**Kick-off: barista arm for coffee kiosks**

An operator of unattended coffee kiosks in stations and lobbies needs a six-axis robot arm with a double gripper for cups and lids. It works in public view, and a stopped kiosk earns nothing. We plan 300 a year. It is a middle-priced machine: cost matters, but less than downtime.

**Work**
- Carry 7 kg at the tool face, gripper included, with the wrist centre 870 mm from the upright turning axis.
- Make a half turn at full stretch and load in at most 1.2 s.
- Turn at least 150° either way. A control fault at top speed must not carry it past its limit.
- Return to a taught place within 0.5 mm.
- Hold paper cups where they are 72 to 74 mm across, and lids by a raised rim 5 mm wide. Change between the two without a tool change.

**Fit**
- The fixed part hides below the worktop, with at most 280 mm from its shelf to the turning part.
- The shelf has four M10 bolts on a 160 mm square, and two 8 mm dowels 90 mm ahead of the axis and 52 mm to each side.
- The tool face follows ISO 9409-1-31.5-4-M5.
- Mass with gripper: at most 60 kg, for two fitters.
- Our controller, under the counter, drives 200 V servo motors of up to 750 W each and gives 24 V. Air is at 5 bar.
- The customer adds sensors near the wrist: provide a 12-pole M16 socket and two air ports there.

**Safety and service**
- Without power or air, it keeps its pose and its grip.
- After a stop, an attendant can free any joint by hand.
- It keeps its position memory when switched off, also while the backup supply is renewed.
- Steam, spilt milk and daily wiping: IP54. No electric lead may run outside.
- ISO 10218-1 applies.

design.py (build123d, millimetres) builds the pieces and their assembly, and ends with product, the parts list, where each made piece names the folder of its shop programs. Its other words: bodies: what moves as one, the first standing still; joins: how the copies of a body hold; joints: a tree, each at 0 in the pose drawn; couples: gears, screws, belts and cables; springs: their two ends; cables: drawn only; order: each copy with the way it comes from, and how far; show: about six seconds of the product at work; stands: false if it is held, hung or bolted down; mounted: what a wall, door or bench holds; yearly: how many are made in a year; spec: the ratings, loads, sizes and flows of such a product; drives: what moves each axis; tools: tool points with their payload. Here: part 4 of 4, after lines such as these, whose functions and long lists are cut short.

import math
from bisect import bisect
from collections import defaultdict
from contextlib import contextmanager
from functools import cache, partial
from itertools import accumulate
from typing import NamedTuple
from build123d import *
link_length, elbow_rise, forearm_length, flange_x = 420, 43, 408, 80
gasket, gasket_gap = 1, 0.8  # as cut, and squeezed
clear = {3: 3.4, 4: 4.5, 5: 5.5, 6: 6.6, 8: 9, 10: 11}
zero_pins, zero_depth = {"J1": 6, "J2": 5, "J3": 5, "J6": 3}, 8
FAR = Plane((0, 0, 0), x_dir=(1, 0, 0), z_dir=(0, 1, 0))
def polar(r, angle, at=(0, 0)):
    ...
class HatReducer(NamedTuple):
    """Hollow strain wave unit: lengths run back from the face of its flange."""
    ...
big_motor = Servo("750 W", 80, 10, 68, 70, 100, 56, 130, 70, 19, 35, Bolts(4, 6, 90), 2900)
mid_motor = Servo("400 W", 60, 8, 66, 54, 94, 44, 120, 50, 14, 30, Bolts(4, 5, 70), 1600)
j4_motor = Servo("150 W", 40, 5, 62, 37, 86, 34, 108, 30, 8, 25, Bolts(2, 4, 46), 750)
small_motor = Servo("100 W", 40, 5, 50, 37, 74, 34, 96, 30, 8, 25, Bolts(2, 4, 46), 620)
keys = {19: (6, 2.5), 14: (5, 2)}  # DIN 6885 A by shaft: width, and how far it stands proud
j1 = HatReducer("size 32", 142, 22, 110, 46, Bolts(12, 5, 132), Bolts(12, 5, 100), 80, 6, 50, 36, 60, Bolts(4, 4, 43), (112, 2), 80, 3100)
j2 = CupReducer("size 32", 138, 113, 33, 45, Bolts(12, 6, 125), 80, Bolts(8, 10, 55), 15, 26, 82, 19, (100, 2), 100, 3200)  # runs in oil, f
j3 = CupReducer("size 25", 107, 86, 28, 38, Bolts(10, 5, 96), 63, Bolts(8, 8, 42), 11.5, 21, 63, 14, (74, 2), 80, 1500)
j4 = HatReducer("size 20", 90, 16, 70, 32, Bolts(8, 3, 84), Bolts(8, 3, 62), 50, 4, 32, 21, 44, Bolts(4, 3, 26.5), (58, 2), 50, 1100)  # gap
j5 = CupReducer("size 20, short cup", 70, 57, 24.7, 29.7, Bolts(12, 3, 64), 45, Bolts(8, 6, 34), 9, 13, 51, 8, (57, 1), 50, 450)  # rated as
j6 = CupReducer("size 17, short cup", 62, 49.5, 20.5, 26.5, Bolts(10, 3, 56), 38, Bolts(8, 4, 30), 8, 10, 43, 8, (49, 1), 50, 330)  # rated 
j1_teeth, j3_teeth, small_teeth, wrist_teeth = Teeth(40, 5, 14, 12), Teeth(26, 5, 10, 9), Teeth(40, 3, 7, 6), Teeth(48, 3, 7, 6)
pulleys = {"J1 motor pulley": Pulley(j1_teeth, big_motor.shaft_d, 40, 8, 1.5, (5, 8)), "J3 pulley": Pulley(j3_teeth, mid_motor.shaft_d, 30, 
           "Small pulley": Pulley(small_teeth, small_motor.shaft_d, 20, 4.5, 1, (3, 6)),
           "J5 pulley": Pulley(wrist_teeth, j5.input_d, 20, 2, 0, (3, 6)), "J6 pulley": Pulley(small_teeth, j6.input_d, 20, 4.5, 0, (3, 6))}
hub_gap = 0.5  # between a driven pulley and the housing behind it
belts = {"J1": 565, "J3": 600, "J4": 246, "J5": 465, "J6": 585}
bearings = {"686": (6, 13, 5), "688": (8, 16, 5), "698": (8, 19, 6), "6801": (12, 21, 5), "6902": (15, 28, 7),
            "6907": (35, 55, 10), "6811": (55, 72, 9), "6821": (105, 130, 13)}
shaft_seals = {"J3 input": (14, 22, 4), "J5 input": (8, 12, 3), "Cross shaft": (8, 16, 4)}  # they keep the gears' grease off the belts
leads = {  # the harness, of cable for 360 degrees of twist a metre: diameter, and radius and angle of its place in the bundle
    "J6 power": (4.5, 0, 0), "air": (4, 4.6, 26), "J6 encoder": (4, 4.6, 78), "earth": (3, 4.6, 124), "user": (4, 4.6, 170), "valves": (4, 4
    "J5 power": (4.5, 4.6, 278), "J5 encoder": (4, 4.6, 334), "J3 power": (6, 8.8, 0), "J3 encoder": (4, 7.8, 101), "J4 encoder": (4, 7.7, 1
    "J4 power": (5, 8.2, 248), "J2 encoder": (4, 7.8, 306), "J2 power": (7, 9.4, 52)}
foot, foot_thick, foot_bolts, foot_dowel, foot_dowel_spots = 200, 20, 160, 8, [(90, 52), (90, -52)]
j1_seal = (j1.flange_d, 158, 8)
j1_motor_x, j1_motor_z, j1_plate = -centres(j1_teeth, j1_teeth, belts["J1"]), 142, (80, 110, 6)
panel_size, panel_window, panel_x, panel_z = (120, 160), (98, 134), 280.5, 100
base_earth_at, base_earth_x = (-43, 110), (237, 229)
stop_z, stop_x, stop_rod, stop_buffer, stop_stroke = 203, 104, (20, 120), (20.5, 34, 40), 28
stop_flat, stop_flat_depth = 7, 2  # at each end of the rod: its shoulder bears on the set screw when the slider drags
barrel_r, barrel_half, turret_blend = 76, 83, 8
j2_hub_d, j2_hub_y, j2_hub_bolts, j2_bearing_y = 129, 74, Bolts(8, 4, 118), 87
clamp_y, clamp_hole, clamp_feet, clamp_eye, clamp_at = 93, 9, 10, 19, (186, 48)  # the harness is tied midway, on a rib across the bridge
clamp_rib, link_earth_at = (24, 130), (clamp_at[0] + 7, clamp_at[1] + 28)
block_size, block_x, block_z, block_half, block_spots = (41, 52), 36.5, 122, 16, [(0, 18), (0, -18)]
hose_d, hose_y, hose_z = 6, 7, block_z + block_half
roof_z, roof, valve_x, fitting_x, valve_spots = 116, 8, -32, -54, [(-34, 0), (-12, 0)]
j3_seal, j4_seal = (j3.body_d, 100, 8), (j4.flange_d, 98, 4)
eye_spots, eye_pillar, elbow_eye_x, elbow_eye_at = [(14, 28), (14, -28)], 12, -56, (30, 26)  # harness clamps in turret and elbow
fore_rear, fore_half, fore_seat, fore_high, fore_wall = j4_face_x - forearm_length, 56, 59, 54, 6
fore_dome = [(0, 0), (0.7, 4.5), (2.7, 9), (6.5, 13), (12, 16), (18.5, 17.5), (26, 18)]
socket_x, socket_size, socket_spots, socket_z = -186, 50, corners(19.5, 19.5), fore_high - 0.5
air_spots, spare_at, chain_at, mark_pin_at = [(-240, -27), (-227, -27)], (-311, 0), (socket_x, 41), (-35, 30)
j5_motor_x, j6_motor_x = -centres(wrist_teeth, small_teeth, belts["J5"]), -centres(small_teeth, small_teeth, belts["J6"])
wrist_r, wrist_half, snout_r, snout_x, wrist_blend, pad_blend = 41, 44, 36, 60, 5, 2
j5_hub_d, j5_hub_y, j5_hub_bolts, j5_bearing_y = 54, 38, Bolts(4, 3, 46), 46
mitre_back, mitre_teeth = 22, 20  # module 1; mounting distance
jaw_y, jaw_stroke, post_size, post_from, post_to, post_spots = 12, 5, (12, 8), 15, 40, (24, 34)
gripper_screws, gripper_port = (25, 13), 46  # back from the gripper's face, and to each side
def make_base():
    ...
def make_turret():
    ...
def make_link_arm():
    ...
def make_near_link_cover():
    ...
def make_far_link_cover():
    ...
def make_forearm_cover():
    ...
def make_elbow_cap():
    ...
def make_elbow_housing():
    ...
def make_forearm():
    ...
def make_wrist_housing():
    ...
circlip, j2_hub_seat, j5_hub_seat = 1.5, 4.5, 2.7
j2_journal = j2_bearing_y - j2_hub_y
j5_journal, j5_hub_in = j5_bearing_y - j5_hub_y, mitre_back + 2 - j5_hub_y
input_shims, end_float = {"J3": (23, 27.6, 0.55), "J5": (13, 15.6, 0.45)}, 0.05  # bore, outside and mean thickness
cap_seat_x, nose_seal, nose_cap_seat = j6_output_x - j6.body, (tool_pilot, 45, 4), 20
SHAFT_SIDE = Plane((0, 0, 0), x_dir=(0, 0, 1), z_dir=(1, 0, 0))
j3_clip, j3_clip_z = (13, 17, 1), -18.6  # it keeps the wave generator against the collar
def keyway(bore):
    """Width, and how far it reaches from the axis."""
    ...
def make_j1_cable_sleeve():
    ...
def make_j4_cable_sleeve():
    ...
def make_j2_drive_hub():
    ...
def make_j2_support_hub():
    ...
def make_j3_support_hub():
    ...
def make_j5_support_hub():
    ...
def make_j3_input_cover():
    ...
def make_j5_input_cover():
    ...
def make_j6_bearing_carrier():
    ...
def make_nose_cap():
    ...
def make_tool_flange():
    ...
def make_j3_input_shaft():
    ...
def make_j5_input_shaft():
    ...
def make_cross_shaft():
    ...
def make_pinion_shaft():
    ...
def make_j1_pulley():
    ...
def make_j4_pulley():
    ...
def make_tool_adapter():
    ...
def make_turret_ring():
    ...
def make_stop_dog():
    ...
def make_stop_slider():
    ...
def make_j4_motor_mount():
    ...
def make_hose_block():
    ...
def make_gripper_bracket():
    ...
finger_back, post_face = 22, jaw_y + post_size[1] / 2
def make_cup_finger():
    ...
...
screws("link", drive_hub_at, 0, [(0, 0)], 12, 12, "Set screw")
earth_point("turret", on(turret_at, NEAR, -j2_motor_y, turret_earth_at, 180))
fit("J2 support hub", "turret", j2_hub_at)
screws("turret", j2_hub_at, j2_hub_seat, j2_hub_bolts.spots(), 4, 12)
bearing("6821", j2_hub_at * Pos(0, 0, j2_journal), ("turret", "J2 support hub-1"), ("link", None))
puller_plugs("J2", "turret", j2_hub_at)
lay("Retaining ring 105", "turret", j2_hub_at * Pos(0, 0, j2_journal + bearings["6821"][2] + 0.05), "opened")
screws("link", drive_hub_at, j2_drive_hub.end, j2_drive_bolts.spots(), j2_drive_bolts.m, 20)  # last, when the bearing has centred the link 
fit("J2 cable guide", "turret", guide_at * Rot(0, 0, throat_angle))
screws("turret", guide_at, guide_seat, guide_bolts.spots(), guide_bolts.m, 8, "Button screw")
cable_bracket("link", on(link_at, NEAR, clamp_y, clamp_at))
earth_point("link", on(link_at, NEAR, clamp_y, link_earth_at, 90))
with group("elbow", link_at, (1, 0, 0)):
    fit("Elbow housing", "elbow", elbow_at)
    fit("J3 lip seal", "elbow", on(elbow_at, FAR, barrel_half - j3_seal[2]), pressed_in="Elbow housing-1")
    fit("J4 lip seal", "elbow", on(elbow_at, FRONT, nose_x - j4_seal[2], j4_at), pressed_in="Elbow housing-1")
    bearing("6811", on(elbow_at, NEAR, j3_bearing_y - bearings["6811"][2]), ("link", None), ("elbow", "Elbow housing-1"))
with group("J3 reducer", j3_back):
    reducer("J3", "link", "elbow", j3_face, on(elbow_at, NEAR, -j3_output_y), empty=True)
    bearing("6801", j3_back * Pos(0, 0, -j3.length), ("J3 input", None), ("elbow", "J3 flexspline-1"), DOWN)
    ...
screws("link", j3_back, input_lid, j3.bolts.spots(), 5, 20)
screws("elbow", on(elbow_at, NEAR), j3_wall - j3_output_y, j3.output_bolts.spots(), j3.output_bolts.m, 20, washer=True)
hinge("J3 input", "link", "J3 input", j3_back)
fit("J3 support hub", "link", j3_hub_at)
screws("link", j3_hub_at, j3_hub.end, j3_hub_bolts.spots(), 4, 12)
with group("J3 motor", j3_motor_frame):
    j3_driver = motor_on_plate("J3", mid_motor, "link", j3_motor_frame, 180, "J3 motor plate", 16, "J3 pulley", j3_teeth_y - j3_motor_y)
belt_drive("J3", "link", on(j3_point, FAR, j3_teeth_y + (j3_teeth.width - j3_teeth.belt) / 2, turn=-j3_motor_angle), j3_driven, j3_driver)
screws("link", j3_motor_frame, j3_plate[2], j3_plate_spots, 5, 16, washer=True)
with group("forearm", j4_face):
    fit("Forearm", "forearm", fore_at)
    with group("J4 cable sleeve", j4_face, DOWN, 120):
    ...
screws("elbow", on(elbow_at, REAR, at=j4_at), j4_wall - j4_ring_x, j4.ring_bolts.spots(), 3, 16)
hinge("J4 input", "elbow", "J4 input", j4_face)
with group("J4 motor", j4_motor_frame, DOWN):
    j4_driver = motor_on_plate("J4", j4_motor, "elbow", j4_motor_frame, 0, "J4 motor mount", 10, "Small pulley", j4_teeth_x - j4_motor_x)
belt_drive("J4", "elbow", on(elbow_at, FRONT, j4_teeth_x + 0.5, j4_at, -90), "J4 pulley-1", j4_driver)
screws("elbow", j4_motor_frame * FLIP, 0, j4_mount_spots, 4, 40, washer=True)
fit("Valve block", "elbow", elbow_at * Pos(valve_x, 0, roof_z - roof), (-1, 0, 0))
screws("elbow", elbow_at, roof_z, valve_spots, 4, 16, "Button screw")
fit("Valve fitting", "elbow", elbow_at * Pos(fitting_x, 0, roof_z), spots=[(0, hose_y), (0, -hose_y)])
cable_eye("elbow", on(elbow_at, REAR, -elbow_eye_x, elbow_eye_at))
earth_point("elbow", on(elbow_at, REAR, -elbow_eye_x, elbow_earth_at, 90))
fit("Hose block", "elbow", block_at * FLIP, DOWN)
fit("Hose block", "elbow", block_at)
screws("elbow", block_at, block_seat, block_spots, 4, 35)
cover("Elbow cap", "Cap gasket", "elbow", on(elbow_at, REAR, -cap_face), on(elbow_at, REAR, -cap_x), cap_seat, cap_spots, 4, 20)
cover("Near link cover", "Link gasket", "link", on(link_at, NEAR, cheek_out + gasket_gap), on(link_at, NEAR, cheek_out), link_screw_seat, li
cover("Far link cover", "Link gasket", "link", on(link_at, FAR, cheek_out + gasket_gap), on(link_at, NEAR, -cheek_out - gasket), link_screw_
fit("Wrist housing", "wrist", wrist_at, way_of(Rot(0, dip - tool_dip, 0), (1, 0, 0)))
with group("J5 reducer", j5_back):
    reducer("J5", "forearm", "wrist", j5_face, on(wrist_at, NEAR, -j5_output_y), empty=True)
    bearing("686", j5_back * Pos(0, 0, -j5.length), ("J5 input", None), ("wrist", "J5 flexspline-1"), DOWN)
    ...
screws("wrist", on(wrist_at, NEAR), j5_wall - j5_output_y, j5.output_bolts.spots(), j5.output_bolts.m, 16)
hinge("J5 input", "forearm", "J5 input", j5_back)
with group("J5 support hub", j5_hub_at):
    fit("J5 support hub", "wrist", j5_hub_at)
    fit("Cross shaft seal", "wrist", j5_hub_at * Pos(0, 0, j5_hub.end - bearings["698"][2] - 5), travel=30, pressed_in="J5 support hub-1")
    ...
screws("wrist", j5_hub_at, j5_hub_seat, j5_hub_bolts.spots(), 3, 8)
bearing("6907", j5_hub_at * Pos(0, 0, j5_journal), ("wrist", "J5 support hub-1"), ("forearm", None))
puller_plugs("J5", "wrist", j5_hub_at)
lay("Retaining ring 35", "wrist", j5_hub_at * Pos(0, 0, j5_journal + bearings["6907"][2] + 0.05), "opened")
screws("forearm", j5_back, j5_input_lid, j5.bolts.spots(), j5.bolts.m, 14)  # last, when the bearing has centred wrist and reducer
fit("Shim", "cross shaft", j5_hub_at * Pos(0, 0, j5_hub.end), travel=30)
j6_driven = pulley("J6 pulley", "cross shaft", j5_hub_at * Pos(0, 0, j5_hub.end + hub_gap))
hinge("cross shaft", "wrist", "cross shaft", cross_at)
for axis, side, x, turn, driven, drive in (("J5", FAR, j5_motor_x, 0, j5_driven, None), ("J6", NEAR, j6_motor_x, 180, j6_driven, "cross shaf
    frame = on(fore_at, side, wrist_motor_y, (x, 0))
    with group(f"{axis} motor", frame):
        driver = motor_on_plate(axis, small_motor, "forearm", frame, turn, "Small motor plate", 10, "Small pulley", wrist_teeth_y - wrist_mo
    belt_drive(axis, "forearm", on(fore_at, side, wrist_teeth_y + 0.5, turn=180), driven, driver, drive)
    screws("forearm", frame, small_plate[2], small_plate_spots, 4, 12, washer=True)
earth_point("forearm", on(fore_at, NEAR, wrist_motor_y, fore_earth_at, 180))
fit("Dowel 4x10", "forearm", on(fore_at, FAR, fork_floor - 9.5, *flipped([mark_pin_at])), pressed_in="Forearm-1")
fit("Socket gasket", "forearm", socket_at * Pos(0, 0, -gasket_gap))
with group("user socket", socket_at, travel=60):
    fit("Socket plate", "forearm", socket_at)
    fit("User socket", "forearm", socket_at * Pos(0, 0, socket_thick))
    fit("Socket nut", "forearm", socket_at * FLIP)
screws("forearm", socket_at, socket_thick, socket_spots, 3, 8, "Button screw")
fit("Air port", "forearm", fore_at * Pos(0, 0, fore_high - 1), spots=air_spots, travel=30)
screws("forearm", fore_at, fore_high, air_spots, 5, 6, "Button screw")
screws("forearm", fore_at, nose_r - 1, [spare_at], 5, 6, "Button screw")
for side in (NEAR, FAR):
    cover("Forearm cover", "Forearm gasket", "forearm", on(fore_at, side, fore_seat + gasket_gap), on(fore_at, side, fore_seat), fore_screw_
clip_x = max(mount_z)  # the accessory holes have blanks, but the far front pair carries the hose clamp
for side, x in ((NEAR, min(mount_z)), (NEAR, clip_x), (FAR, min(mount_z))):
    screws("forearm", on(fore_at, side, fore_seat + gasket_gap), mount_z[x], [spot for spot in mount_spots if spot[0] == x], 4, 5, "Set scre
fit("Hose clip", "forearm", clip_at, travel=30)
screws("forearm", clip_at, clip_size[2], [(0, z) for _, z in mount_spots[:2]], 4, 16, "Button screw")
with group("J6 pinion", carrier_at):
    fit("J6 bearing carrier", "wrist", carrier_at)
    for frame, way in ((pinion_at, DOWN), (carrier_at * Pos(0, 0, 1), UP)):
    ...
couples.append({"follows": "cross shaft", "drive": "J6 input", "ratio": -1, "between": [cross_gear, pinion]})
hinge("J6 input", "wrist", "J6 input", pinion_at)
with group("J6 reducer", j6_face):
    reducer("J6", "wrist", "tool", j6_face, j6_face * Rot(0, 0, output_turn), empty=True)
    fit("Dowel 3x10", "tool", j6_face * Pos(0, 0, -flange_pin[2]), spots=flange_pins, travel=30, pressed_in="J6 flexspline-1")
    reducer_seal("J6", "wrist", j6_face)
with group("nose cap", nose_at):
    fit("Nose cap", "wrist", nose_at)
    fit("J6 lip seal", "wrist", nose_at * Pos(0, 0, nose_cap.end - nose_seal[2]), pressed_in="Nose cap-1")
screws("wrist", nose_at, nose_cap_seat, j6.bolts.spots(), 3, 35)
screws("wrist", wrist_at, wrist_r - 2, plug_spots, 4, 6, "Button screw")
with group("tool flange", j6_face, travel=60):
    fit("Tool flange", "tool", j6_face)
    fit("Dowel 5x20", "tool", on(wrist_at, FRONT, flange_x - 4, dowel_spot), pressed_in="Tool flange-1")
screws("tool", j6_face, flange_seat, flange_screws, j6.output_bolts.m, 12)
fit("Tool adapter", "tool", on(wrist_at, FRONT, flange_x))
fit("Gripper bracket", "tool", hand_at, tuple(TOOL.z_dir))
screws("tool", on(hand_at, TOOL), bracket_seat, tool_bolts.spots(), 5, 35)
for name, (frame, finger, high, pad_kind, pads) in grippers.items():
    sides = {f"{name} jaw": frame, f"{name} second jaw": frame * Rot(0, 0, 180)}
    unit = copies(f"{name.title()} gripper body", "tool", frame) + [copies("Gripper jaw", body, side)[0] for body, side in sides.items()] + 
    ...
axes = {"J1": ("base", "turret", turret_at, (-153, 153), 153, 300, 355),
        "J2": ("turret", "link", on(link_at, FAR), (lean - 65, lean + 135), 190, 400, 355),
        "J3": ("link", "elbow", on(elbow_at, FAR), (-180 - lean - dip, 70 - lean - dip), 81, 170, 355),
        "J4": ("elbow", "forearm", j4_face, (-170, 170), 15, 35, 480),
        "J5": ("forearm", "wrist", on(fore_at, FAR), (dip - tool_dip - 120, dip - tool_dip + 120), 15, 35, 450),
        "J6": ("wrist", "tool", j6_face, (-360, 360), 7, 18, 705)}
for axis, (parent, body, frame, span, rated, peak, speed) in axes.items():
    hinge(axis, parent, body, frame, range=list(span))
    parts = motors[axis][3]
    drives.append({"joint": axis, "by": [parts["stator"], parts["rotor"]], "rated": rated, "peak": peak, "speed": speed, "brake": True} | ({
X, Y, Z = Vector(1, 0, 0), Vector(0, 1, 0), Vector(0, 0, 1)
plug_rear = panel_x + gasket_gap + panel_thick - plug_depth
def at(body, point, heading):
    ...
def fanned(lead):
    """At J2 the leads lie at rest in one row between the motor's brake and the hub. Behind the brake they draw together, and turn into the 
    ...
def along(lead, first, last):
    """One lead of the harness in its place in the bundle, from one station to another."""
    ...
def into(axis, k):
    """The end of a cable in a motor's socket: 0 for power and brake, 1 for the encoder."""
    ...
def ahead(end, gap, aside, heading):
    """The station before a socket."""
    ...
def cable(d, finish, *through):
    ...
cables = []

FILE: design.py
for k, (use, finish) in enumerate((("power", "orange rubber"), ("encoder", "green rubber"))):
    ends = {axis: into(axis, k) for axis in axes}
    branches = {  # where each lead leaves the harness, and its way from there
        "J2": ("turret eye", [at("turret", (-36 + 12 * k, -37, 135 - 16 * k), (0.3 - 0.6 * k, -0.3, 1))]),
        "J3": ("link bracket", [at("link", (217 + 6 * k, -72, 48 - 10 * k), (-0.2, 1, 0)), ahead(ends["J3"], 21 - 5 * k, Y * (5 * k - 21), Y)]),
        "J4": ("elbow eye", [at("elbow", (-81, -23, 44), (-0.6, 1, 0.6)), at("elbow", (-76, 5, 37), (0.8, 0.3, -1))] if k else
               [at("elbow", (-92, -7, 49), (-0.1, 1, 0.5)), at("elbow", (-67, 16, 45), (1, -0.2, -0.7))]),
        "J5": ("J4 bush", [at("forearm", (j6_motor_x - 16, -9 - 10 * k, -32), X), ahead(ends["J5"], 3, Z * -32, X), ahead(ends["J5"], 19, Z * -16, Z)]),
        "J6": ("J4 bush", [])}
    # J1's leads loop round to the front of its motor, where a hand reaches the plugs through the sole
    cable(leads[f"J2 {use}"][0], finish, at("base", (-plug_rear, -13, panel_z - 12 - 26 * k), (1, 0.4, -0.4)), at("base", (j1_motor_x + 6, 48, 52 - 9 * k), X),
          ahead(ends["J1"], 14, Y * 48, X), ahead(ends["J1"], 38, Y * 24, -Y), ahead(ends["J1"], 14, Vector(), -X), ends["J1"])
    for axis, (last, way) in branches.items():
        cable(leads[f"{axis} {use}"][0], finish, *along(f"{axis} {use}", "connector", last), *way, ends[axis])
valve_under = roof_z - roof - valve_size[2]
cable(4, "grey rubber", *along("user", "connector", "J4 bush"), at("forearm", (socket_x - 68, 0, 24), X), at("forearm", (socket_x - 13, 0, 23), X), at("forearm", (socket_x, 0, socket_z - 17.7), Z))
cable(4, "grey rubber", *along("valves", "connector", "elbow eye"), at("elbow", (-74, -24, 49), (0.1, 0.2, 1)), at("elbow", (-45, -20, 65), (1, 0.1, -0.3)), at("elbow", (valve_x + 16, -12, valve_under), Z))
cable(4, "blue plastic", at("base", (-plug_rear - 6, -inlet_at[0], panel_z + inlet_at[1]), (1, -0.2, -0.2)), at("base", (-228, -14, 45), (0.6, -1, -0.8)), *along("air", "past the J1 motor", "elbow eye"),
      at("elbow", (-75, -28, 38), (-0.1, 0.2, 1)), at("elbow", (-50, -24, 62), (1, 0.1, 0.1)), at("elbow", (valve_x + 4, -12, valve_under), Z))
for lead, y, (port_x, port_y) in zip(("air", "valves"), (0, 12), air_spots):  # from the valves on, they take the places of the two that end there
    cable(4, "blue plastic", at("elbow", (valve_x - 10, y, valve_under), -Z), at("elbow", (-80, y / 2 - 32, 22), (-0.8, -0.4, -1)),
          *along(lead, "J4 coil, near", "J4 bush"), at("forearm", (port_x - 14, port_y + y / 4, 24.5), (1, -y / 40, 0)), at("forearm", (port_x, port_y, fore_high - 16), Z))


def leaving(body):
    """The earth lead runs on from link to link, out of the same crimp that it came into."""
    _, point, heading = earth_ends[body]
    return [body, point, [-v for v in heading]]


earth_d = leads["earth"][0]
for body, way in {
        "turret": [*along("earth", "connector", "turret eye"), at("turret", (2, 14, 88), Z)],
        "link": [leaving("turret"), at("turret", (14, 4, 104), (0, -1, -0.3)), at("turret", (26, -34, 104), (0.3, -1, 0.3)), *fanned("earth")[1:], *along("earth", "J2 throat", "link bracket"),
                 at("link", (clamp_at[0] + 30, -112, 78), (0.1, 0, 1)), at("link", (link_earth_at[0] + 11, -103, 99), (-1, 0.8, 0))],
        "elbow": [leaving("link"), at("link", (link_earth_at[0] + 16, -100, 98), (1, -0.2, -0.2)), *along("earth", "along the cheek", "elbow eye"),
                  at("elbow", (-76, 0, 38), Y), at("elbow", (-68, 36, 30), (0.6, 1, -0.8))],
        "forearm": [leaving("elbow"), at("elbow", (-76, 26, 28), (-0.6, -1, 0)), at("elbow", (-96, -22, 22), (-0.3, -1, -0.5)), *along("earth", "J4 coil, near", "J4 bush"),
                    at("forearm", (j6_motor_x - 16, -24, -26), X), at("forearm", (j6_motor_x + 23, -36, -21), (1, -1, 0.4)), at("forearm", (j6_motor_x + 35, -47, -20), (1, -0.6, -0.3))]}.items():
    cable(earth_d, "green plastic", *way, earth_ends[body])


def behind_panel(x, y, depth, heading):
    return ["base", spot_of(panel_in, x, y, -depth), way_of(panel_in, heading)]


def header(reference):
    x, y = board_plugs[reference]
    return board_at[0] - x - 1.25, board_at[1] + y, board_lift + board_thick + 6


pin_x, pin_z, holder_z = plug_at[0] - 12, plug_depth - panel_thick, 4 - cell_floor - panel_thick
for d, finish, start, end, bow in (
        (2.5, "grey rubber", (pin_x + 16, 38, pin_z), header("J1"), 34), (3.5, "grey rubber", (pin_x, 22, pin_z), header("J3"), 31), (2.5, "grey rubber", (pin_x, 10, pin_z), header("J4"), 34),
        (3.5, "grey rubber", (*release_at, 20 - panel_thick), header("J2"), 46),
        (2, "red plastic", (*cell_spots[1], holder_z), header("BT1"), 48), (2, "red plastic", (*cell_spots[0], holder_z), header("BT2"), 51),
        (2.5, "green plastic", (plug_at[0] + 4, -8, pin_z), (*earth_at, 5.5), 31)):
    across = Vector(*end[:2]) - Vector(*start[:2])
    cable(d, finish, behind_panel(*start, DOWN), behind_panel(start[0] + across.X / 2, start[1] + across.Y / 2, bow, tuple(across)), behind_panel(*end, UP))
cable(earth_d, "green plastic", behind_panel(*earth_at, 5.5, DOWN), at("base", (-256, 24, 74), (0.3, 1, 0)), at("base", (-base_earth_x[0] - 3, 42, 88), (0.2, 0.2, 1)), earth_ends["base"])
clip_y = fore_seat + gasket_gap + fore_dome[-1][1] + clip_size[2] / 2
hose_loops = [at("tool", (60, 88, 22), (1, 0, -0.9)), at("tool", (92, 62, 0), (0, -1, -0.2))], [at("tool", (48, 78, 26), (0.3, 0, -1)), at("tool", (24, 54, -14), (-1, -0.8, -0.8))]  # the last bow to each gripper
# The hoses are held fast at the block and at the clamp. The arch between, which sags behind the forearm, takes J4's turn. Beyond the clamp they are a twin recoil spiral, which the tool
# draws out by up to 270 as J5 and J6 turn, and which pulls the slack back in; behind the wrist
spiral_r, spiral_pitch, spiral_turns = 20, 13, 3.5
spiral_at = (clip_y + spiral_r, -spiral_r - clip_hoses)
for k, mouth, loop in zip((1, -1), places["Gripper fitting"], hose_loops):
    spiral_x = clip_x + clip_size[0] / 2 + spiral_r + (k + 2) * spiral_pitch / 4
    spiral = [at("forearm", (spiral_x + spiral_pitch * angle / 360, *polar(spiral_r, 180 + angle, spiral_at)), (spiral_pitch / math.tau, *polar(spiral_r, 270 + angle)))
              for angle in range(0, round(360 * spiral_turns) + 1, 90)]
    cable(hose_d, "white plastic", *(at("elbow", (x, -k * hose_y, hose_z), X) for x in (fitting_x + 5, block_x - block_size[0] / 2, block_x + block_size[0] / 2)),
          at("forearm", (-266 + 3 * k, 88, 107 + 2 * k), (0.3, 1, -0.2)), at("forearm", (-202 + 3 * k, 156 - k, 55 + 2 * k), (0.4, 0.1, -1)), at("forearm", (-144 + k, 150, -34 + clip_hoses * k), (1, -0.5, -0.15)),
          *(at("forearm", (clip_x + end * clip_size[0] / 2, clip_y, k * clip_hoses), X) for end in (-1, 1)), *spiral,
          at("tool", (-2, 102, 83 - clip_hoses * k), (1, -0.7, 0)), *loop, ["tool", spot_of(mouth, 9, 0, fittings["Gripper fitting"][1]), way_of(mouth, -X)])


# ================================================================ Parts list
CAST, ALUMINIUM, STEEL = "aluminium A356", "aluminium 6061-T6", "steel C45"
made = {
    (CAST, "#2a2b2e paint"): ["Base"],
    (CAST, "white paint"): ["Turret", "Link arm", "Near link cover", "Far link cover", "Elbow housing", "Elbow cap", "Forearm", "Forearm cover", "Wrist housing"],
    (ALUMINIUM, "white paint"): ["Turret ring", "Nose cap", "Tool adapter", "Hose block"],
    (ALUMINIUM, "black paint"): ["Gripper bracket", "Cup finger", "Lid finger"],
    (ALUMINIUM, "aluminium"): ["J2 support hub", "J3 support hub", "J5 support hub", "J3 input cover", "J5 input cover", "J6 bearing carrier",
                               "J1 pulley", "J4 pulley", "J4 motor mount"],
    (STEEL, "blackened steel"): ["J2 drive hub", "Stop dog", "Stop slider"],
    (STEEL, "steel"): ["J3 input shaft", "J5 input shaft", "Cross shaft", "Pinion shaft"],
    ("stainless steel 303", "stainless steel"): ["Tool flange"],
    ("acetal (POM)", "white plastic"): ["J1 cable sleeve", "J4 cable sleeve"],
    ("mild steel S235", "zinc steel"): ["J1 motor plate", "J3 motor plate", "Small motor plate", "Sole plate"],
    ("mild steel S235", "#2a2b2e paint"): ["Connector plate"],
    ("steel DC01", "#2a2b2e paint"): ["Motor lid"],
    ("galvanised steel DX51D", "zinc steel"): ["Cable bracket", "Cable eye"],
    ("PA12", "white plastic"): ["J2 cable guide"],
    ("silicone", "black rubber"): ["Finger pad", "Lid pad"],
    ("stainless steel 304", "stainless steel"): ["Socket plate"],
    ("rubber NBR", "black rubber"): ["Socket gasket", "Panel gasket", "Sole gasket"],
    ("foam", "black rubber"): ["Lid gasket"],  # closed-cell EPDM
    ("silicone", "light grey plastic"): ["Link gasket", "Forearm gasket", "Cap gasket"],
    ("FR4", "green plastic"): ["Backup board"]}
pieces = {name: {"folder": name.lower().replace(" ", "_"), "material": material, "finish": finish} for (material, finish), names in made.items() for name in names}


def buy(kind, name, material=None, finish=None, grams=None, threads=None, **more):
    given = {"material": material, "finish": finish, "grams": grams, "threads": threads}
    pieces[kind] = {"bought": name, **{word: value for word, value in given.items() if value}, **more}


outside_screws = ("M3x14", "M4x20", "M4x35")
for kind in places:
    sort, _, size = kind.rpartition(" ")
    standard = {"Cap screw": "ISO4762", "Button screw": "ISO7380", "Set screw": "ISO4026", "Nut": "ISO4032", "Washer": "ISO7089", "Dowel": "ISO2338", "O-ring": "ORING", "E-clip": "DIN6799"}
    if sort in standard:
        buy(kind, f"{standard[sort]} {size}", finish="stainless steel" if sort == "Button screw" or size in outside_screws else None)

buy("Washer M8", "small washer ISO 7092 300 HV, {} x {} x {}".format(*washers[8]), "steel", "zinc steel")  # the normal series is too wide for the J3 output's bolt circle
for number in bearings:
    for which in ("inner", "outer"):
        if number in ("698", "6907", "6811", "6821"):
            buy(f"Bearing {number} {which} ring", "sealed thin-section ball bearing {}-2RS, {} x {} x {}".format(number, *bearings[number]), "bearing steel 100Cr6", "steel")
        else:
            buy(f"Bearing {number} {which} ring", f"BEARING {number}")
for servo in (big_motor, mid_motor, j4_motor, small_motor):
    for which, share in motor_parts.items():
        buy(f"Motor {servo.name} {which}", f"AC servo motor {servo.name} 200 V 3000 rpm (6000 at most) with shaft seal, 24 V spring-applied brake and 17-bit multi-turn encoder", "steel",
            {"stator": "black paint", "encoder": "black plastic"}.get(which, "steel"), round(share * servo.grams),
            tapped([(0, 0)], 5, servo.shaft, servo.shaft - 10) if which == "rotor" and servo.shaft_d in keys else None)
for axis, unit in reducers.items():
    hollow = isinstance(unit, HatReducer)
    hub = {"J1": "", "J3": "", "J2": " and a draw nut in its input hub", "J4": " and gap seals on its input", "J6": ", its output drilled to order for M4 on 30 and two dowels, and set screws in its input hub"}.get(axis, " and set screws in its input hub")
    holes = {"circular spline": tapped(unit.ring_bolts.spots(), unit.ring_bolts.m, -unit.length, 12 - unit.length),
             "wave generator": tapped(unit.shaft_bolts.spots(), unit.shaft_bolts.m, -unit.shaft_end, 10 - unit.shaft_end)} if hollow else {
             "flexspline": tapped(unit.output_bolts.spots(), unit.output_bolts.m, 0, -unit.output_depth)}
    for which, share in reducer_parts.items():
        buy(f"{axis} {which}", f"{'hollow ' * hollow}strain wave reducer unit {unit.name}, {unit.ratio}:1, with crossed roller bearing{hub}", "steel", "steel", round(share[2 if "short" in unit.name else hollow] * unit.grams), holes.get(which))
for axis, seal in (("J1", j1_seal), ("J3", j3_seal), ("J4", j4_seal), ("J6", nose_seal)):
    buy(f"{axis} lip seal", "rotary lip seal NBR {} x {} x {}, cut to size by its maker".format(*seal), "rubber NBR", "black rubber")
for shaft, seal in shaft_seals.items():
    buy(f"{shaft} seal", "rotary shaft seal NBR {} x {} x {}".format(*seal), "rubber NBR", "black rubber")
for axis, (bore, d, thick) in input_shims.items():
    buy(f"{axis} input shim", f"bearing shim ring {bore} x {d} x {thick}, picked in steps of {end_float} to the measured stack", "steel", "steel")
for axis, teeth in (("J1", j1_teeth), ("J3", j3_teeth), ("J4", small_teeth), ("J5", small_teeth), ("J6", small_teeth)):
    buy(f"{axis} belt", f"timing belt HTD {belts[axis]}-{teeth.pitch}M-{teeth.belt}", "rubber CR", "black rubber")
for kind, sizes in pulleys.items():
    buy(kind, f"stock timing pulley HTD {sizes.teeth.count}-{sizes.teeth.pitch}M-{sizes.teeth.belt}{', flanged' * bool(sizes.flange)}, bored {sizes.bore} H7", "aluminium", "aluminium",
        threads=tapped([(sizes.screw_at[0], 0)], sizes.set_screw[0], min(sizes.screw_at[1], sizes.teeth.d / 2 - 2), keyway(sizes.bore)[1] if sizes.bore in keys else sizes.bore / 2, SHAFT_SIDE))
for shaft in (105, 35, 14):
    buy(f"Retaining ring {shaft}", f"spiral retaining ring for a {shaft} mm shaft", "spring steel", "steel", flexible=True)
buy("Mitre gear", "hardened mitre gear, module 1, 20 teeth, bore 8", "steel", "blackened steel", threads=tapped([(mitre_back - 5, 0)], 3, 8, 4, SHAFT_SIDE))
buy("Key 5x5x12", "parallel key DIN 6885 A 5 x 5 x 12", STEEL, "steel")
buy("Shim", "shim ring 8 x 11 x 0.5", "steel", "steel")
buy("Lid spacer", "shim ring DIN 988 {} x {} x {}".format(*lid_spacer), "stainless steel", "stainless steel")
buy("Eye pillar", "hexagon spacer M4 x 12, male-female", "steel", "zinc steel", threads=pillar_threads(4, eye_pillar, 6))
buy("Board pillar", "hexagon spacer M3 x 8, male-female", "brass", "brass", threads=pillar_threads(3, board_lift, 4))
buy("Stop buffer", "one-shot crush element of wound aluminium honeycomb, pre-crushed and coated, 28 MPa, 16 kN over {3}, {0} x {1} x {2}".format(*stop_buffer, stop_stroke), "aluminium", "aluminium", 12)
buy("Stop rod", "hardened and ground rod {} f7 x {}, with a set screw flat {} long and {} deep at each end".format(*stop_rod, stop_flat, stop_flat_depth), "steel", "steel")
buy("Grommet", "rubber grommet 24 x 28 x 32", "rubber EPDM", "black rubber")
buy("Cable bush", "split rubber strain-relief bush for a 17 mm bore and a 14 mm bundle", "rubber EPDM", "black rubber")
buy("Hose clip", "slit twin clamp for 6 mm hose, with rounded mouths", "PA6", "white plastic")
buy("Encoder cell", "lithium thionyl chloride primary cell ER14505 3.6 V 2.4 Ah", "steel", "purple plastic", 19)
buy("Cell holder", "sealed panel holder M20 for one AA cell, with spring contact, lead and plug", "PA6", "black plastic", 12,
    tapped([(0, 0)], 20, 0, -12, male=True, fine=1) + tapped([(0, 0)], 18, 12, 3, male=True, fine=1))
cap_name = "insulated screw cap M18 of the panel holder, with seal; its plus contact is moulded in and can't be touched"
buy("Cell cap", cap_name, "PA6", "black plastic")
buy("Cap contact", cap_name, "brass", "brass", threads=tapped([(0, 0)], 18, 5, 14, fine=1))
buy("Holder nut", "panel nut M20 x 1", "PA6", "black plastic", threads=tapped([(0, 0)], 20, 0, 4, fine=1))
buy("Main connector", "modular bulkhead connector size 16B, keyed: a double module of 20 contacts 16 A 500 V, two of 36 contacts 4 A 32 V, two blanks", "aluminium", "grey paint", 330)
buy("Release socket", "sealed 8-pole panel socket M12 with dust cap, 30 V 2 A, keyed", "brass", "chrome", 20, tapped([(0, 0)], 12, 0, -10, male=True, fine=1))
buy("Panel nut", "panel nut M12 x 1", "brass", "chrome", threads=tapped([(0, 0)], 12, 0, 3, fine=1))
buy("User socket", "sealed 12-pole panel socket M16 with dust cap, 60 V 2 A, keyed", "brass", "chrome", 30, tapped([(0, 0)], 16, 0, -10, male=True, fine=1))
buy("Socket nut", "panel nut M16 x 1", "brass", "chrome", threads=tapped([(0, 0)], 16, 0, 3, fine=1))
buy("Air inlet", "push-in bulkhead union M12, 6 mm to 4 mm hose, with seal", "brass", "chrome", 18, tapped([(0, 0)], 12, 0, -10, male=True, fine=1))
buy("Air port", "screw-in air port M8 with M5 socket, seal and barb for 4 mm hose", "brass", "chrome", threads=tapped([(0, 0)], 8, 0, -9, male=True) + tapped([(0, 0)], 5, 1, -7))
buy("Breather", "breather M6 with sintered filter and seal", "stainless steel", "stainless steel", threads=tapped([(0, 0)], 6, 0, -8, male=True))
buy("Blanking plug", "ribbed rubber plug for a 6.6 mm hole", "rubber EPDM", "black rubber")
buy("Zero plug", "ribbed rubber plug for a 5 mm hole", "rubber EPDM", "black rubber")
for axis in ("J2", "J5"):
    buy(f"{axis} groove plug", "closed-cell sponge cord 6, cut to length", "foam", "black rubber")
buy("Earth terminal", "toothed ring terminal M4 for one or two wires of 1.5 mm2", "brass", "zinc steel")
for kind, (stem, _) in fittings.items():
    buy(kind, f"push-in elbow M5 for 6 mm hose, stem {stem} with thread sealant", "brass", "white plastic" if kind == "Valve fitting" else "black plastic", 9, tapped([(0, 0)], 5, 0, -stem, male=True))
buy("Valve block", "manifold with four 3/2 solenoid valves, 24 V 1 W each, 0.5 MPa", "aluminium", "aluminium", 140, tapped(valve_holes, 4, 0, -9) + tapped(valve_ports, 5, 0, -7))
gripper_name = "pneumatic parallel gripper with a single-acting 20 mm cylinder, shut by its spring, rack and pinion, 10 mm stroke a jaw"
for kind, finish in (("Cup gripper body", "black paint"), ("Lid gripper body", "aluminium")):
    buy(kind, gripper_name, "aluminium", finish, 190, tapped(gripper_holes, 4, 13, -13, SHAFT_SIDE) + tapped([(0, gripper_port)], 5, 22, 14, FAR))
buy("Gripper pinion", gripper_name, "steel", "steel")
buy("Gripper jaw", gripper_name, "steel", "blackened steel", 30, tapped([(0, -z) for z in post_spots], 4, post_face, post_face - post_size[1], FAR))

if __name__ == "__main__":
    assembly = Compound(children=[
        *[place * make_base() for place in places["Base"]],  # Base
        *[place * make_j1_motor_plate() for place in places["J1 motor plate"]],  # J1 motor plate
        *[place * make_stop_slider() for place in places["Stop slider"]],  # Stop slider
        *[place * make_turret_ring() for place in places["Turret ring"]],  # Turret ring
        *[place * make_j1_cable_sleeve() for place in places["J1 cable sleeve"]],  # J1 cable sleeve
        *[place * make_cable_eye() for place in places["Cable eye"]],  # Cable eye
        *[place * make_j1_pulley() for place in places["J1 pulley"]],  # J1 pulley
        *[place * make_stop_dog() for place in places["Stop dog"]],  # Stop dog
        *[place * make_turret() for place in places["Turret"]],  # Turret
        *[place * make_lid_gasket() for place in places["Lid gasket"]],  # Lid gasket
        *[place * make_motor_lid() for place in places["Motor lid"]],  # Motor lid
        *[place * make_sole_gasket() for place in places["Sole gasket"]],  # Sole gasket
        *[place * make_sole_plate() for place in places["Sole plate"]],  # Sole plate
        *[place * make_cable_bracket() for place in places["Cable bracket"]],  # Cable bracket
        *[place * make_panel_gasket() for place in places["Panel gasket"]],  # Panel gasket
        *[place * make_connector_plate() for place in places["Connector plate"]],  # Connector plate
        *[place * make_backup_board() for place in places["Backup board"]],  # Backup board
        *[place * make_link_arm() for place in places["Link arm"]],  # Link arm
        *[place * make_j2_drive_hub() for place in places["J2 drive hub"]],  # J2 drive hub
        *[place * make_j2_support_hub() for place in places["J2 support hub"]],  # J2 support hub
        *[place * make_j2_cable_guide() for place in places["J2 cable guide"]],  # J2 cable guide
        *[place * make_elbow_housing() for place in places["Elbow housing"]],  # Elbow housing
        *[place * make_j3_input_shaft() for place in places["J3 input shaft"]],  # J3 input shaft
        *[place * make_j3_input_cover() for place in places["J3 input cover"]],  # J3 input cover
        *[place * make_j3_support_hub() for place in places["J3 support hub"]],  # J3 support hub
        *[place * make_j3_motor_plate() for place in places["J3 motor plate"]],  # J3 motor plate
        *[place * make_forearm() for place in places["Forearm"]],  # Forearm
        *[place * make_j4_cable_sleeve() for place in places["J4 cable sleeve"]],  # J4 cable sleeve
        *[place * make_j4_pulley() for place in places["J4 pulley"]],  # J4 pulley
        *[place * make_j4_motor_mount() for place in places["J4 motor mount"]],  # J4 motor mount
        *[place * make_hose_block() for place in places["Hose block"]],  # Hose block
        *[place * make_cap_gasket() for place in places["Cap gasket"]],  # Cap gasket
        *[place * make_elbow_cap() for place in places["Elbow cap"]],  # Elbow cap
        *[place * make_link_gasket() for place in places["Link gasket"]],  # Link gasket
        *[place * make_near_link_cover() for place in places["Near link cover"]],  # Near link cover
        *[place * make_far_link_cover() for place in places["Far link cover"]],  # Far link cover
        *[place * make_wrist_housing() for place in places["Wrist housing"]],  # Wrist housing
        *[place * make_j5_input_shaft() for place in places["J5 input shaft"]],  # J5 input shaft
        *[place * make_j5_input_cover() for place in places["J5 input cover"]],  # J5 input cover
        *[place * make_j5_support_hub() for place in places["J5 support hub"]],  # J5 support hub
        *[place * make_cross_shaft() for place in places["Cross shaft"]],  # Cross shaft
        *[place * make_small_motor_plate() for place in places["Small motor plate"]],  # Small motor plate
        *[place * make_socket_gasket() for place in places["Socket gasket"]],  # Socket gasket
        *[place * make_socket_plate() for place in places["Socket plate"]],  # Socket plate
        *[place * make_forearm_gasket() for place in places["Forearm gasket"]],  # Forearm gasket
        *[place * make_forearm_cover() for place in places["Forearm cover"]],  # Forearm cover
        *[place * make_j6_bearing_carrier() for place in places["J6 bearing carrier"]],  # J6 bearing carrier
        *[place * make_pinion_shaft() for place in places["Pinion shaft"]],  # Pinion shaft
        *[place * make_nose_cap() for place in places["Nose cap"]],  # Nose cap
        *[place * make_tool_flange() for place in places["Tool flange"]],  # Tool flange
        *[place * make_tool_adapter() for place in places["Tool adapter"]],  # Tool adapter
        *[place * make_gripper_bracket() for place in places["Gripper bracket"]],  # Gripper bracket
        *[place * make_cup_finger() for place in places["Cup finger"]],  # Cup finger
        *[place * make_finger_pad() for place in places["Finger pad"]],  # Finger pad
        *[place * make_lid_finger() for place in places["Lid finger"]],  # Lid finger
        *[place * make_lid_pad() for place in places["Lid pad"]],  # Lid pad
        *[place * lip_seal(*j1_seal) for place in places["J1 lip seal"]],  # J1 lip seal
        *[place * motor_part(big_motor, "stator") for place in places["Motor 750 W stator"]],  # Motor 750 W stator
        *[place * motor_part(big_motor, "rotor") for place in places["Motor 750 W rotor"]],  # Motor 750 W rotor
        *[place * motor_part(big_motor, "brake") for place in places["Motor 750 W brake"]],  # Motor 750 W brake
        *[place * motor_part(big_motor, "encoder") for place in places["Motor 750 W encoder"]],  # Motor 750 W encoder
        *[place * stock_pulley("J1 motor pulley") for place in places["J1 motor pulley"]],  # J1 motor pulley
        *[place * crush_element() for place in places["Stop buffer"]],  # Stop buffer
        *[place * flatted_rod() for place in places["Stop rod"]],  # Stop rod
        *[place * pillar(4, 7, eye_pillar, 6) for place in places["Eye pillar"]],  # Eye pillar
        *[place * rubber_grommet() for place in places["Grommet"]],  # Grommet
        *[place * hat_part(j1, "circular spline") for place in places["J1 circular spline"]],  # J1 circular spline
        *[place * hat_part(j1, "flexspline") for place in places["J1 flexspline"]],  # J1 flexspline
        *[place * hat_part(j1, "crossed rollers") for place in places["J1 crossed rollers"]],  # J1 crossed rollers
        *[place * hat_part(j1, "wave generator") for place in places["J1 wave generator"]],  # J1 wave generator
        *[place * o_ring(112, 2) for place in places["O-ring 112x2"]],  # O-ring 112x2
        *[place * belt(j1_teeth, j1_teeth, belts["J1"]) for place in places["J1 belt"]],  # J1 belt
        *[place * main_connector() for place in places["Main connector"]],  # Main connector
        *[place * bulkhead_union() for place in places["Air inlet"]],  # Air inlet
        *[place * capped_socket(12, 14) for place in places["Release socket"]],  # Release socket
        *[place * thin_nut(12, 14, 3) for place in places["Panel nut"]],  # Panel nut
        *[place * cell_holder() for place in places["Cell holder"]],  # Cell holder
        *[place * thin_nut(20, 24, 4) for place in places["Holder nut"]],  # Holder nut
        *[place * pillar(3, 5.5, board_lift, 4) for place in places["Board pillar"]],  # Board pillar
        *[place * cell() for place in places["Encoder cell"]],  # Encoder cell
        *[place * cell_cap() for place in places["Cell cap"]],  # Cell cap
        *[place * cup_part(j2, "circular spline") for place in places["J2 circular spline"]],  # J2 circular spline
        *[place * cup_part(j2, "flexspline") for place in places["J2 flexspline"]],  # J2 flexspline
        *[place * cup_part(j2, "crossed rollers") for place in places["J2 crossed rollers"]],  # J2 crossed rollers
        *[place * cup_part(j2, "wave generator") for place in places["J2 wave generator"]],  # J2 wave generator
        *[place * o_ring(100, 2) for place in places["O-ring 100x2"]],  # O-ring 100x2
        *[place * breather() for place in places["Breather"]],  # Breather
        *[place * blanking_plug(clear[6], 10) for place in places["Blanking plug"]],  # Blanking plug
        *[place * o_ring(23, 2) for place in places["O-ring 23x2"]],  # O-ring 23x2
        *[place * o_ring(70, 1.5) for place in places["O-ring 70x1.5"]],  # O-ring 70x1.5
        *[place * bearing_ring("6821", outer=False) for place in places["Bearing 6821 inner ring"]],  # Bearing 6821 inner ring
        *[place * bearing_ring("6821", outer=True) for place in places["Bearing 6821 outer ring"]],  # Bearing 6821 outer ring
        *[place * ring(101, 111, circlip) for place in places["Retaining ring 105"]],  # Retaining ring 105
        *[place * lip_seal(*j3_seal) for place in places["J3 lip seal"]],  # J3 lip seal
        *[place * lip_seal(*j4_seal) for place in places["J4 lip seal"]],  # J4 lip seal
        *[place * bearing_ring("6811", outer=False) for place in places["Bearing 6811 inner ring"]],  # Bearing 6811 inner ring
        *[place * bearing_ring("6811", outer=True) for place in places["Bearing 6811 outer ring"]],  # Bearing 6811 outer ring
        *[place * cup_part(j3, "circular spline") for place in places["J3 circular spline"]],  # J3 circular spline
        *[place * cup_part(j3, "flexspline") for place in places["J3 flexspline"]],  # J3 flexspline
        *[place * cup_part(j3, "crossed rollers") for place in places["J3 crossed rollers"]],  # J3 crossed rollers
        *[place * cup_part(j3, "wave generator") for place in places["J3 wave generator"]],  # J3 wave generator
        *[place * o_ring(74, 2) for place in places["O-ring 74x2"]],  # O-ring 74x2
        *[place * bearing_ring("6801", outer=False) for place in places["Bearing 6801 inner ring"]],  # Bearing 6801 inner ring
        *[place * bearing_ring("6801", outer=True) for place in places["Bearing 6801 outer ring"]],  # Bearing 6801 outer ring
        *[place * parallel_key() for place in places["Key 5x5x12"]],  # Key 5x5x12
        *[place * bearing_ring("6902", outer=False) for place in places["Bearing 6902 inner ring"]],  # Bearing 6902 inner ring
        *[place * bearing_ring("6902", outer=True) for place in places["Bearing 6902 outer ring"]],  # Bearing 6902 outer ring
        *[place * stock_pulley("J3 pulley") for place in places["J3 pulley"]],  # J3 pulley
        *[place * motor_part(mid_motor, "stator") for place in places["Motor 400 W stator"]],  # Motor 400 W stator
        *[place * motor_part(mid_motor, "rotor") for place in places["Motor 400 W rotor"]],  # Motor 400 W rotor
        *[place * motor_part(mid_motor, "brake") for place in places["Motor 400 W brake"]],  # Motor 400 W brake
        *[place * motor_part(mid_motor, "encoder") for place in places["Motor 400 W encoder"]],  # Motor 400 W encoder
        *[place * belt(j3_teeth, j3_teeth, belts["J3"]) for place in places["J3 belt"]],  # J3 belt
        *[place * cable_bush() for place in places["Cable bush"]],  # Cable bush
        *[place * hat_part(j4, "circular spline") for place in places["J4 circular spline"]],  # J4 circular spline
        *[place * hat_part(j4, "flexspline") for place in places["J4 flexspline"]],  # J4 flexspline
        *[place * hat_part(j4, "crossed rollers") for place in places["J4 crossed rollers"]],  # J4 crossed rollers
        *[place * hat_part(j4, "wave generator") for place in places["J4 wave generator"]],  # J4 wave generator
        *[place * o_ring(58, 2) for place in places["O-ring 58x2"]],  # O-ring 58x2
        *[place * motor_part(j4_motor, "stator") for place in places["Motor 150 W stator"]],  # Motor 150 W stator
        *[place * motor_part(j4_motor, "rotor") for place in places["Motor 150 W rotor"]],  # Motor 150 W rotor
        *[place * motor_part(j4_motor, "brake") for place in places["Motor 150 W brake"]],  # Motor 150 W brake
        *[place * motor_part(j4_motor, "encoder") for place in places["Motor 150 W encoder"]],  # Motor 150 W encoder
        *[place * stock_pulley("Small pulley") for place in places["Small pulley"]],  # Small pulley
        *[place * belt(wrist_teeth, small_teeth, belts["J4"]) for place in places["J4 belt"]],  # J4 belt
        *[place * valve_block() for place in places["Valve block"]],  # Valve block
        *[place * push_in_elbow(*fittings["Valve fitting"]) for place in places["Valve fitting"]],  # Valve fitting
        *[place * cup_part(j5, "circular spline") for place in places["J5 circular spline"]],  # J5 circular spline
        *[place * cup_part(j5, "flexspline") for place in places["J5 flexspline"]],  # J5 flexspline
        *[place * cup_part(j5, "crossed rollers") for place in places["J5 crossed rollers"]],  # J5 crossed rollers
        *[place * cup_part(j5, "wave generator") for place in places["J5 wave generator"]],  # J5 wave generator
        *[place * o_ring(57, 1) for place in places["O-ring 57x1"]],  # O-ring 57x1
        *[place * bearing_ring("686", outer=False) for place in places["Bearing 686 inner ring"]],  # Bearing 686 inner ring
        *[place * bearing_ring("686", outer=True) for place in places["Bearing 686 outer ring"]],  # Bearing 686 outer ring
        *[place * bearing_ring("688", outer=False) for place in places["Bearing 688 inner ring"]],  # Bearing 688 inner ring
        *[place * bearing_ring("688", outer=True) for place in places["Bearing 688 outer ring"]],  # Bearing 688 outer ring
        *[place * stock_pulley("J5 pulley") for place in places["J5 pulley"]],  # J5 pulley
        *[place * bearing_ring("698", outer=False) for place in places["Bearing 698 inner ring"]],  # Bearing 698 inner ring
        *[place * bearing_ring("698", outer=True) for place in places["Bearing 698 outer ring"]],  # Bearing 698 outer ring
        *[place * mitre_gear() for place in places["Mitre gear"]],  # Mitre gear
        *[place * bearing_ring("6907", outer=False) for place in places["Bearing 6907 inner ring"]],  # Bearing 6907 inner ring
        *[place * bearing_ring("6907", outer=True) for place in places["Bearing 6907 outer ring"]],  # Bearing 6907 outer ring
        *[place * ring(33, 39, circlip) for place in places["Retaining ring 35"]],  # Retaining ring 35
        *[place * ring(8, 11, hub_gap) for place in places["Shim"]],  # Shim
        *[place * stock_pulley("J6 pulley") for place in places["J6 pulley"]],  # J6 pulley
        *[place * motor_part(small_motor, "stator") for place in places["Motor 100 W stator"]],  # Motor 100 W stator
        *[place * motor_part(small_motor, "rotor") for place in places["Motor 100 W rotor"]],  # Motor 100 W rotor
        *[place * motor_part(small_motor, "brake") for place in places["Motor 100 W brake"]],  # Motor 100 W brake
        *[place * motor_part(small_motor, "encoder") for place in places["Motor 100 W encoder"]],  # Motor 100 W encoder
        *[place * belt(wrist_teeth, small_teeth, belts["J5"]) for place in places["J5 belt"]],  # J5 belt
        *[place * belt(small_teeth, small_teeth, belts["J6"]) for place in places["J6 belt"]],  # J6 belt
        *[place * capped_socket(16, 20) for place in places["User socket"]],  # User socket
        *[place * thin_nut(16, 20, 3) for place in places["Socket nut"]],  # Socket nut
        *[place * air_port() for place in places["Air port"]],  # Air port
        *[place * hose_clip() for place in places["Hose clip"]],  # Hose clip
        *[place * e_clip() for place in places["E-clip 6"]],  # E-clip 6

        *[place * cup_part(j6, "circular spline") for place in places["J6 circular spline"]],  # J6 circular spline
        *[place * cup_part(j6, "flexspline") for place in places["J6 flexspline"]],  # J6 flexspline
        *[place * cup_part(j6, "crossed rollers") for place in places["J6 crossed rollers"]],  # J6 crossed rollers
        *[place * cup_part(j6, "wave generator") for place in places["J6 wave generator"]],  # J6 wave generator
        *[place * o_ring(49, 1) for place in places["O-ring 49x1"]],  # O-ring 49x1
        *[place * lip_seal(*nose_seal) for place in places["J6 lip seal"]],  # J6 lip seal
        *[place * gripper_body() for place in places["Cup gripper body"]],  # Cup gripper body
        *[place * gripper_jaw() for place in places["Gripper jaw"]],  # Gripper jaw
        *[place * gripper_pinion() for place in places["Gripper pinion"]],  # Gripper pinion
        *[place * push_in_elbow(*fittings["Gripper fitting"]) for place in places["Gripper fitting"]],  # Gripper fitting
        *[place * gripper_body(bare_rail=True) for place in places["Lid gripper body"]],  # Lid gripper body
        *[place * ring(*lid_spacer) for place in places["Lid spacer"]],  # Lid spacer
        *[place * earth_terminal() for place in places["Earth terminal"]],  # Earth terminal
        *[place * cap_contact() for place in places["Cap contact"]],  # Cap contact
        *[place * blanking_plug(zero_pins["J2"], 8) for place in places["Zero plug"]],  # Zero plug
        *[place * groove_plug("6821", barrel_half - j2_hub_y, j2_journal) for place in places["J2 groove plug"]],  # J2 groove plug
        *[place * groove_plug("6907", wrist_half - j5_hub_y, j5_journal) for place in places["J5 groove plug"]],  # J5 groove plug
        *[place * ring(*j3_clip) for place in places["Retaining ring 14"]],  # Retaining ring 14
        *[place * lip_seal(*shaft_seals["J3 input"]) for place in places["J3 input seal"]],  # J3 input seal
        *[place * lip_seal(*shaft_seals["J5 input"]) for place in places["J5 input seal"]],  # J5 input seal
        *[place * lip_seal(*shaft_seals["Cross shaft"]) for place in places["Cross shaft seal"]],  # Cross shaft seal
        *[place * ring(*input_shims["J3"]) for place in places["J3 input shim"]],  # J3 input shim
        *[place * ring(*input_shims["J5"]) for place in places["J5 input shim"]],  # J5 input shim
        *[place * screw("ISO7380", 3, 8) for place in places["Button screw M3x8"]],  # Button screw M3x8
        *[place * screw("ISO7380", 4, 6) for place in places["Button screw M4x6"]],  # Button screw M4x6
        *[place * screw("ISO7380", 4, 12) for place in places["Button screw M4x12"]],  # Button screw M4x12
        *[place * screw("ISO7380", 4, 16) for place in places["Button screw M4x16"]],  # Button screw M4x16
        *[place * screw("ISO7380", 5, 6) for place in places["Button screw M5x6"]],  # Button screw M5x6
        *[place * screw("ISO4762", 3, 6) for place in places["Cap screw M3x6"]],  # Cap screw M3x6
        *[place * screw("ISO4762", 3, 8) for place in places["Cap screw M3x8"]],  # Cap screw M3x8
        *[place * screw("ISO4762", 3, 14) for place in places["Cap screw M3x14"]],  # Cap screw M3x14
        *[place * screw("ISO4762", 3, 16) for place in places["Cap screw M3x16"]],  # Cap screw M3x16
        *[place * screw("ISO4762", 3, 25) for place in places["Cap screw M3x25"]],  # Cap screw M3x25
        *[place * screw("ISO4762", 3, 35) for place in places["Cap screw M3x35"]],  # Cap screw M3x35
        *[place * screw("ISO4762", 4, 8) for place in places["Cap screw M4x8"]],  # Cap screw M4x8
        *[place * screw("ISO4762", 4, 10) for place in places["Cap screw M4x10"]],  # Cap screw M4x10
        *[place * screw("ISO4762", 4, 12) for place in places["Cap screw M4x12"]],  # Cap screw M4x12
        *[place * screw("ISO4762", 4, 20) for place in places["Cap screw M4x20"]],  # Cap screw M4x20
        *[place * screw("ISO4762", 4, 25) for place in places["Cap screw M4x25"]],  # Cap screw M4x25
        *[place * screw("ISO4762", 4, 35) for place in places["Cap screw M4x35"]],  # Cap screw M4x35
        *[place * screw("ISO4762", 4, 40) for place in places["Cap screw M4x40"]],  # Cap screw M4x40
        *[place * screw("ISO4762", 5, 12) for place in places["Cap screw M5x12"]],  # Cap screw M5x12
        *[place * screw("ISO4762", 5, 16) for place in places["Cap screw M5x16"]],  # Cap screw M5x16
        *[place * screw("ISO4762", 5, 20) for place in places["Cap screw M5x20"]],  # Cap screw M5x20
        *[place * screw("ISO4762", 5, 35) for place in places["Cap screw M5x35"]],  # Cap screw M5x35
        *[place * screw("ISO4762", 6, 16) for place in places["Cap screw M6x16"]],  # Cap screw M6x16
        *[place * screw("ISO4762", 6, 20) for place in places["Cap screw M6x20"]],  # Cap screw M6x20
        *[place * screw("ISO4762", 6, 25) for place in places["Cap screw M6x25"]],  # Cap screw M6x25
        *[place * screw("ISO4762", 8, 20) for place in places["Cap screw M8x20"]],  # Cap screw M8x20
        *[place * screw("ISO4762", 10, 25) for place in places["Cap screw M10x25"]],  # Cap screw M10x25
        *[place * pin(3, 10) for place in places["Dowel 3x10"]],  # Dowel 3x10
        *[place * pin(4, 10) for place in places["Dowel 4x10"]],  # Dowel 4x10
        *[place * pin(5, 20) for place in places["Dowel 5x20"]],  # Dowel 5x20
        *[place * pin(6, 14) for place in places["Dowel 6x14"]],  # Dowel 6x14
        *[place * thin_nut(4, 7, 3.2) for place in places["Nut M4"]],  # Nut M4
        *[place * screw("ISO4026", 3, 4) for place in places["Set screw M3x4"]],  # Set screw M3x4
        *[place * screw("ISO4026", 3, 6) for place in places["Set screw M3x6"]],  # Set screw M3x6
        *[place * screw("ISO4026", 4, 5) for place in places["Set screw M4x5"]],  # Set screw M4x5
        *[place * screw("ISO4026", 4, 6) for place in places["Set screw M4x6"]],  # Set screw M4x6
        *[place * screw("ISO4026", 5, 8) for place in places["Set screw M5x8"]],  # Set screw M5x8
        *[place * screw("ISO4026", 6, 6) for place in places["Set screw M6x6"]],  # Set screw M6x6
        *[place * screw("ISO4026", 12, 12) for place in places["Set screw M12x12"]],  # Set screw M12x12
        *[place * ring(*washers[4]) for place in places["Washer M4"]],  # Washer M4
        *[place * ring(*washers[5]) for place in places["Washer M5"]],  # Washer M5
        *[place * ring(*washers[6]) for place in places["Washer M6"]],  # Washer M6
        *[place * ring(*washers[8]) for place in places["Washer M8"]],  # Washer M8
    ])

product = {
    "name": "Six-axis barista arm with a double gripper",
    "yearly": 300,
    "pieces": pieces,
    "bodies": dict(bodies),
    # Cap screws inside the arm are class 12.9. Every screw goes in with threadlocker, which also seals those that pass a wall. Cover screws are tightened to a fifth of squeeze on the gasket.
    "joins": joins,
    "joints": sorted(joints, key=lambda joint: joint["name"] not in axes),
    "couples": couples,
    "drives": drives,
    "springs": springs,
    "tools": [{"on": "Tool flange-1", "at": spot_of(wrist_at, flange_x, 0, 0), "payload_kg": 7}],
    # Supply, from the controller under the counter through the main connector; its stop button and door switch cut the six drives and the brake rail.
    # 200 V AC servo outputs, each on its motor's power cable: J1 and J2 4.4 A (13 A peak) on 0.75 mm2, J3 2.6 A (8 A) on 0.5, J4 1.4 A (4.2 A) on 0.25, J5 and J6 0.9 A (2.8 A) on 0.15.
    # 24 V, 2.1 A brake rail: one output a brake, on two cores of the power cable. A 58 V suppressor on the backup board lets each coil's current die fast, so that the brake bites in about 20 ms.
    # 24 V, 2.5 A release rail, which stop button and door switch leave on: through the backup board's fuse to the capped release socket. The hand-held box that
    # plugs in there has a hold-to-run button for each of the six brakes (0.5 A for J1 and J2, 0.35 for J3, 0.25 for the others), each behind its diode on the board.
    # The box has its own 24 V battery for a mains failure, and frees J2 and J3 only in short pulses.
    # 5 V, 0.6 A encoder rail and the drives' serial inputs: on each encoder cable, with 3.6 V from the two cells in the panel holders, each behind its fuse and diode on the backup board.
    # 24 V, 0.5 A tool rail: four outputs to the valve block on the valve lead; eight inputs and outputs to the user socket on the user cable.
    # Protective earth, on 1.5 mm2: from the main connector to the stud on the connector plate and on to the base; and along the harness to the earth screws of turret, link arm,
    # elbow and forearm, 0.04 ohm to the last. Covers and lids are bonded by their screws, on seats left bare. Each motor has an earth core in its power cable too.
    # Air, 0.5 MPa: inlet to the valve block; from there one hose to each gripper, and two lines to the plugged ports on the forearm.
    # The valves exhaust into the arm, which vents through the breather on the turret. Without air or power the grippers stay shut.
    # The harness runs in a braided sleeve, is tied to each bracket and eye, to the J2 guide's throat and the J4 bush, and has a keyed plug at each motor; sleeve, ties and plugs are not drawn
    "cables": cables,
    "order": steps[0],
    "show": [
        {"move": {"J1": -40, "J2": 70, "J3": -35, "J5": -35, "cup jaw": 5}, "seconds": 1.1},
        {"move": {"cup jaw": -5}, "seconds": 0.3},
        {"move": {"J1": 0, "J2": 45, "J3": -50, "J5": 5}, "seconds": 1},
        {"move": {"J1": 65, "J2": 80, "J3": -45, "J5": -35}, "seconds": 1.2},
        {"move": {"cup jaw": 5}, "seconds": 0.3},
        {"move": {"J1": 25, "J2": 35, "J3": -30, "J4": 50, "J5": 10, "J6": -180, "lid jaw": 5}, "seconds": 1.1},
        {"move": {"J1": 0, "J2": 0, "J3": 0, "J4": 0, "J5": 0, "J6": 0, "cup jaw": 0, "lid jaw": 0}, "seconds": 1.2}],
    "stands": False,
    "mounted": ["Base-1"],
    "spec": {"grams": 53500,
             "volts": 200, "watts": 2250,
             "loads": [{"on": "Tool flange-1", "newtons": 70, "way": [0, 0, -1], "at": spot_of(wrist_at, flange_x, 0, 0)}],
             "mates": [["Tool flange-1", "PCD 31.5"], ["Base-1", f"holes {foot_bolts}"]]}}
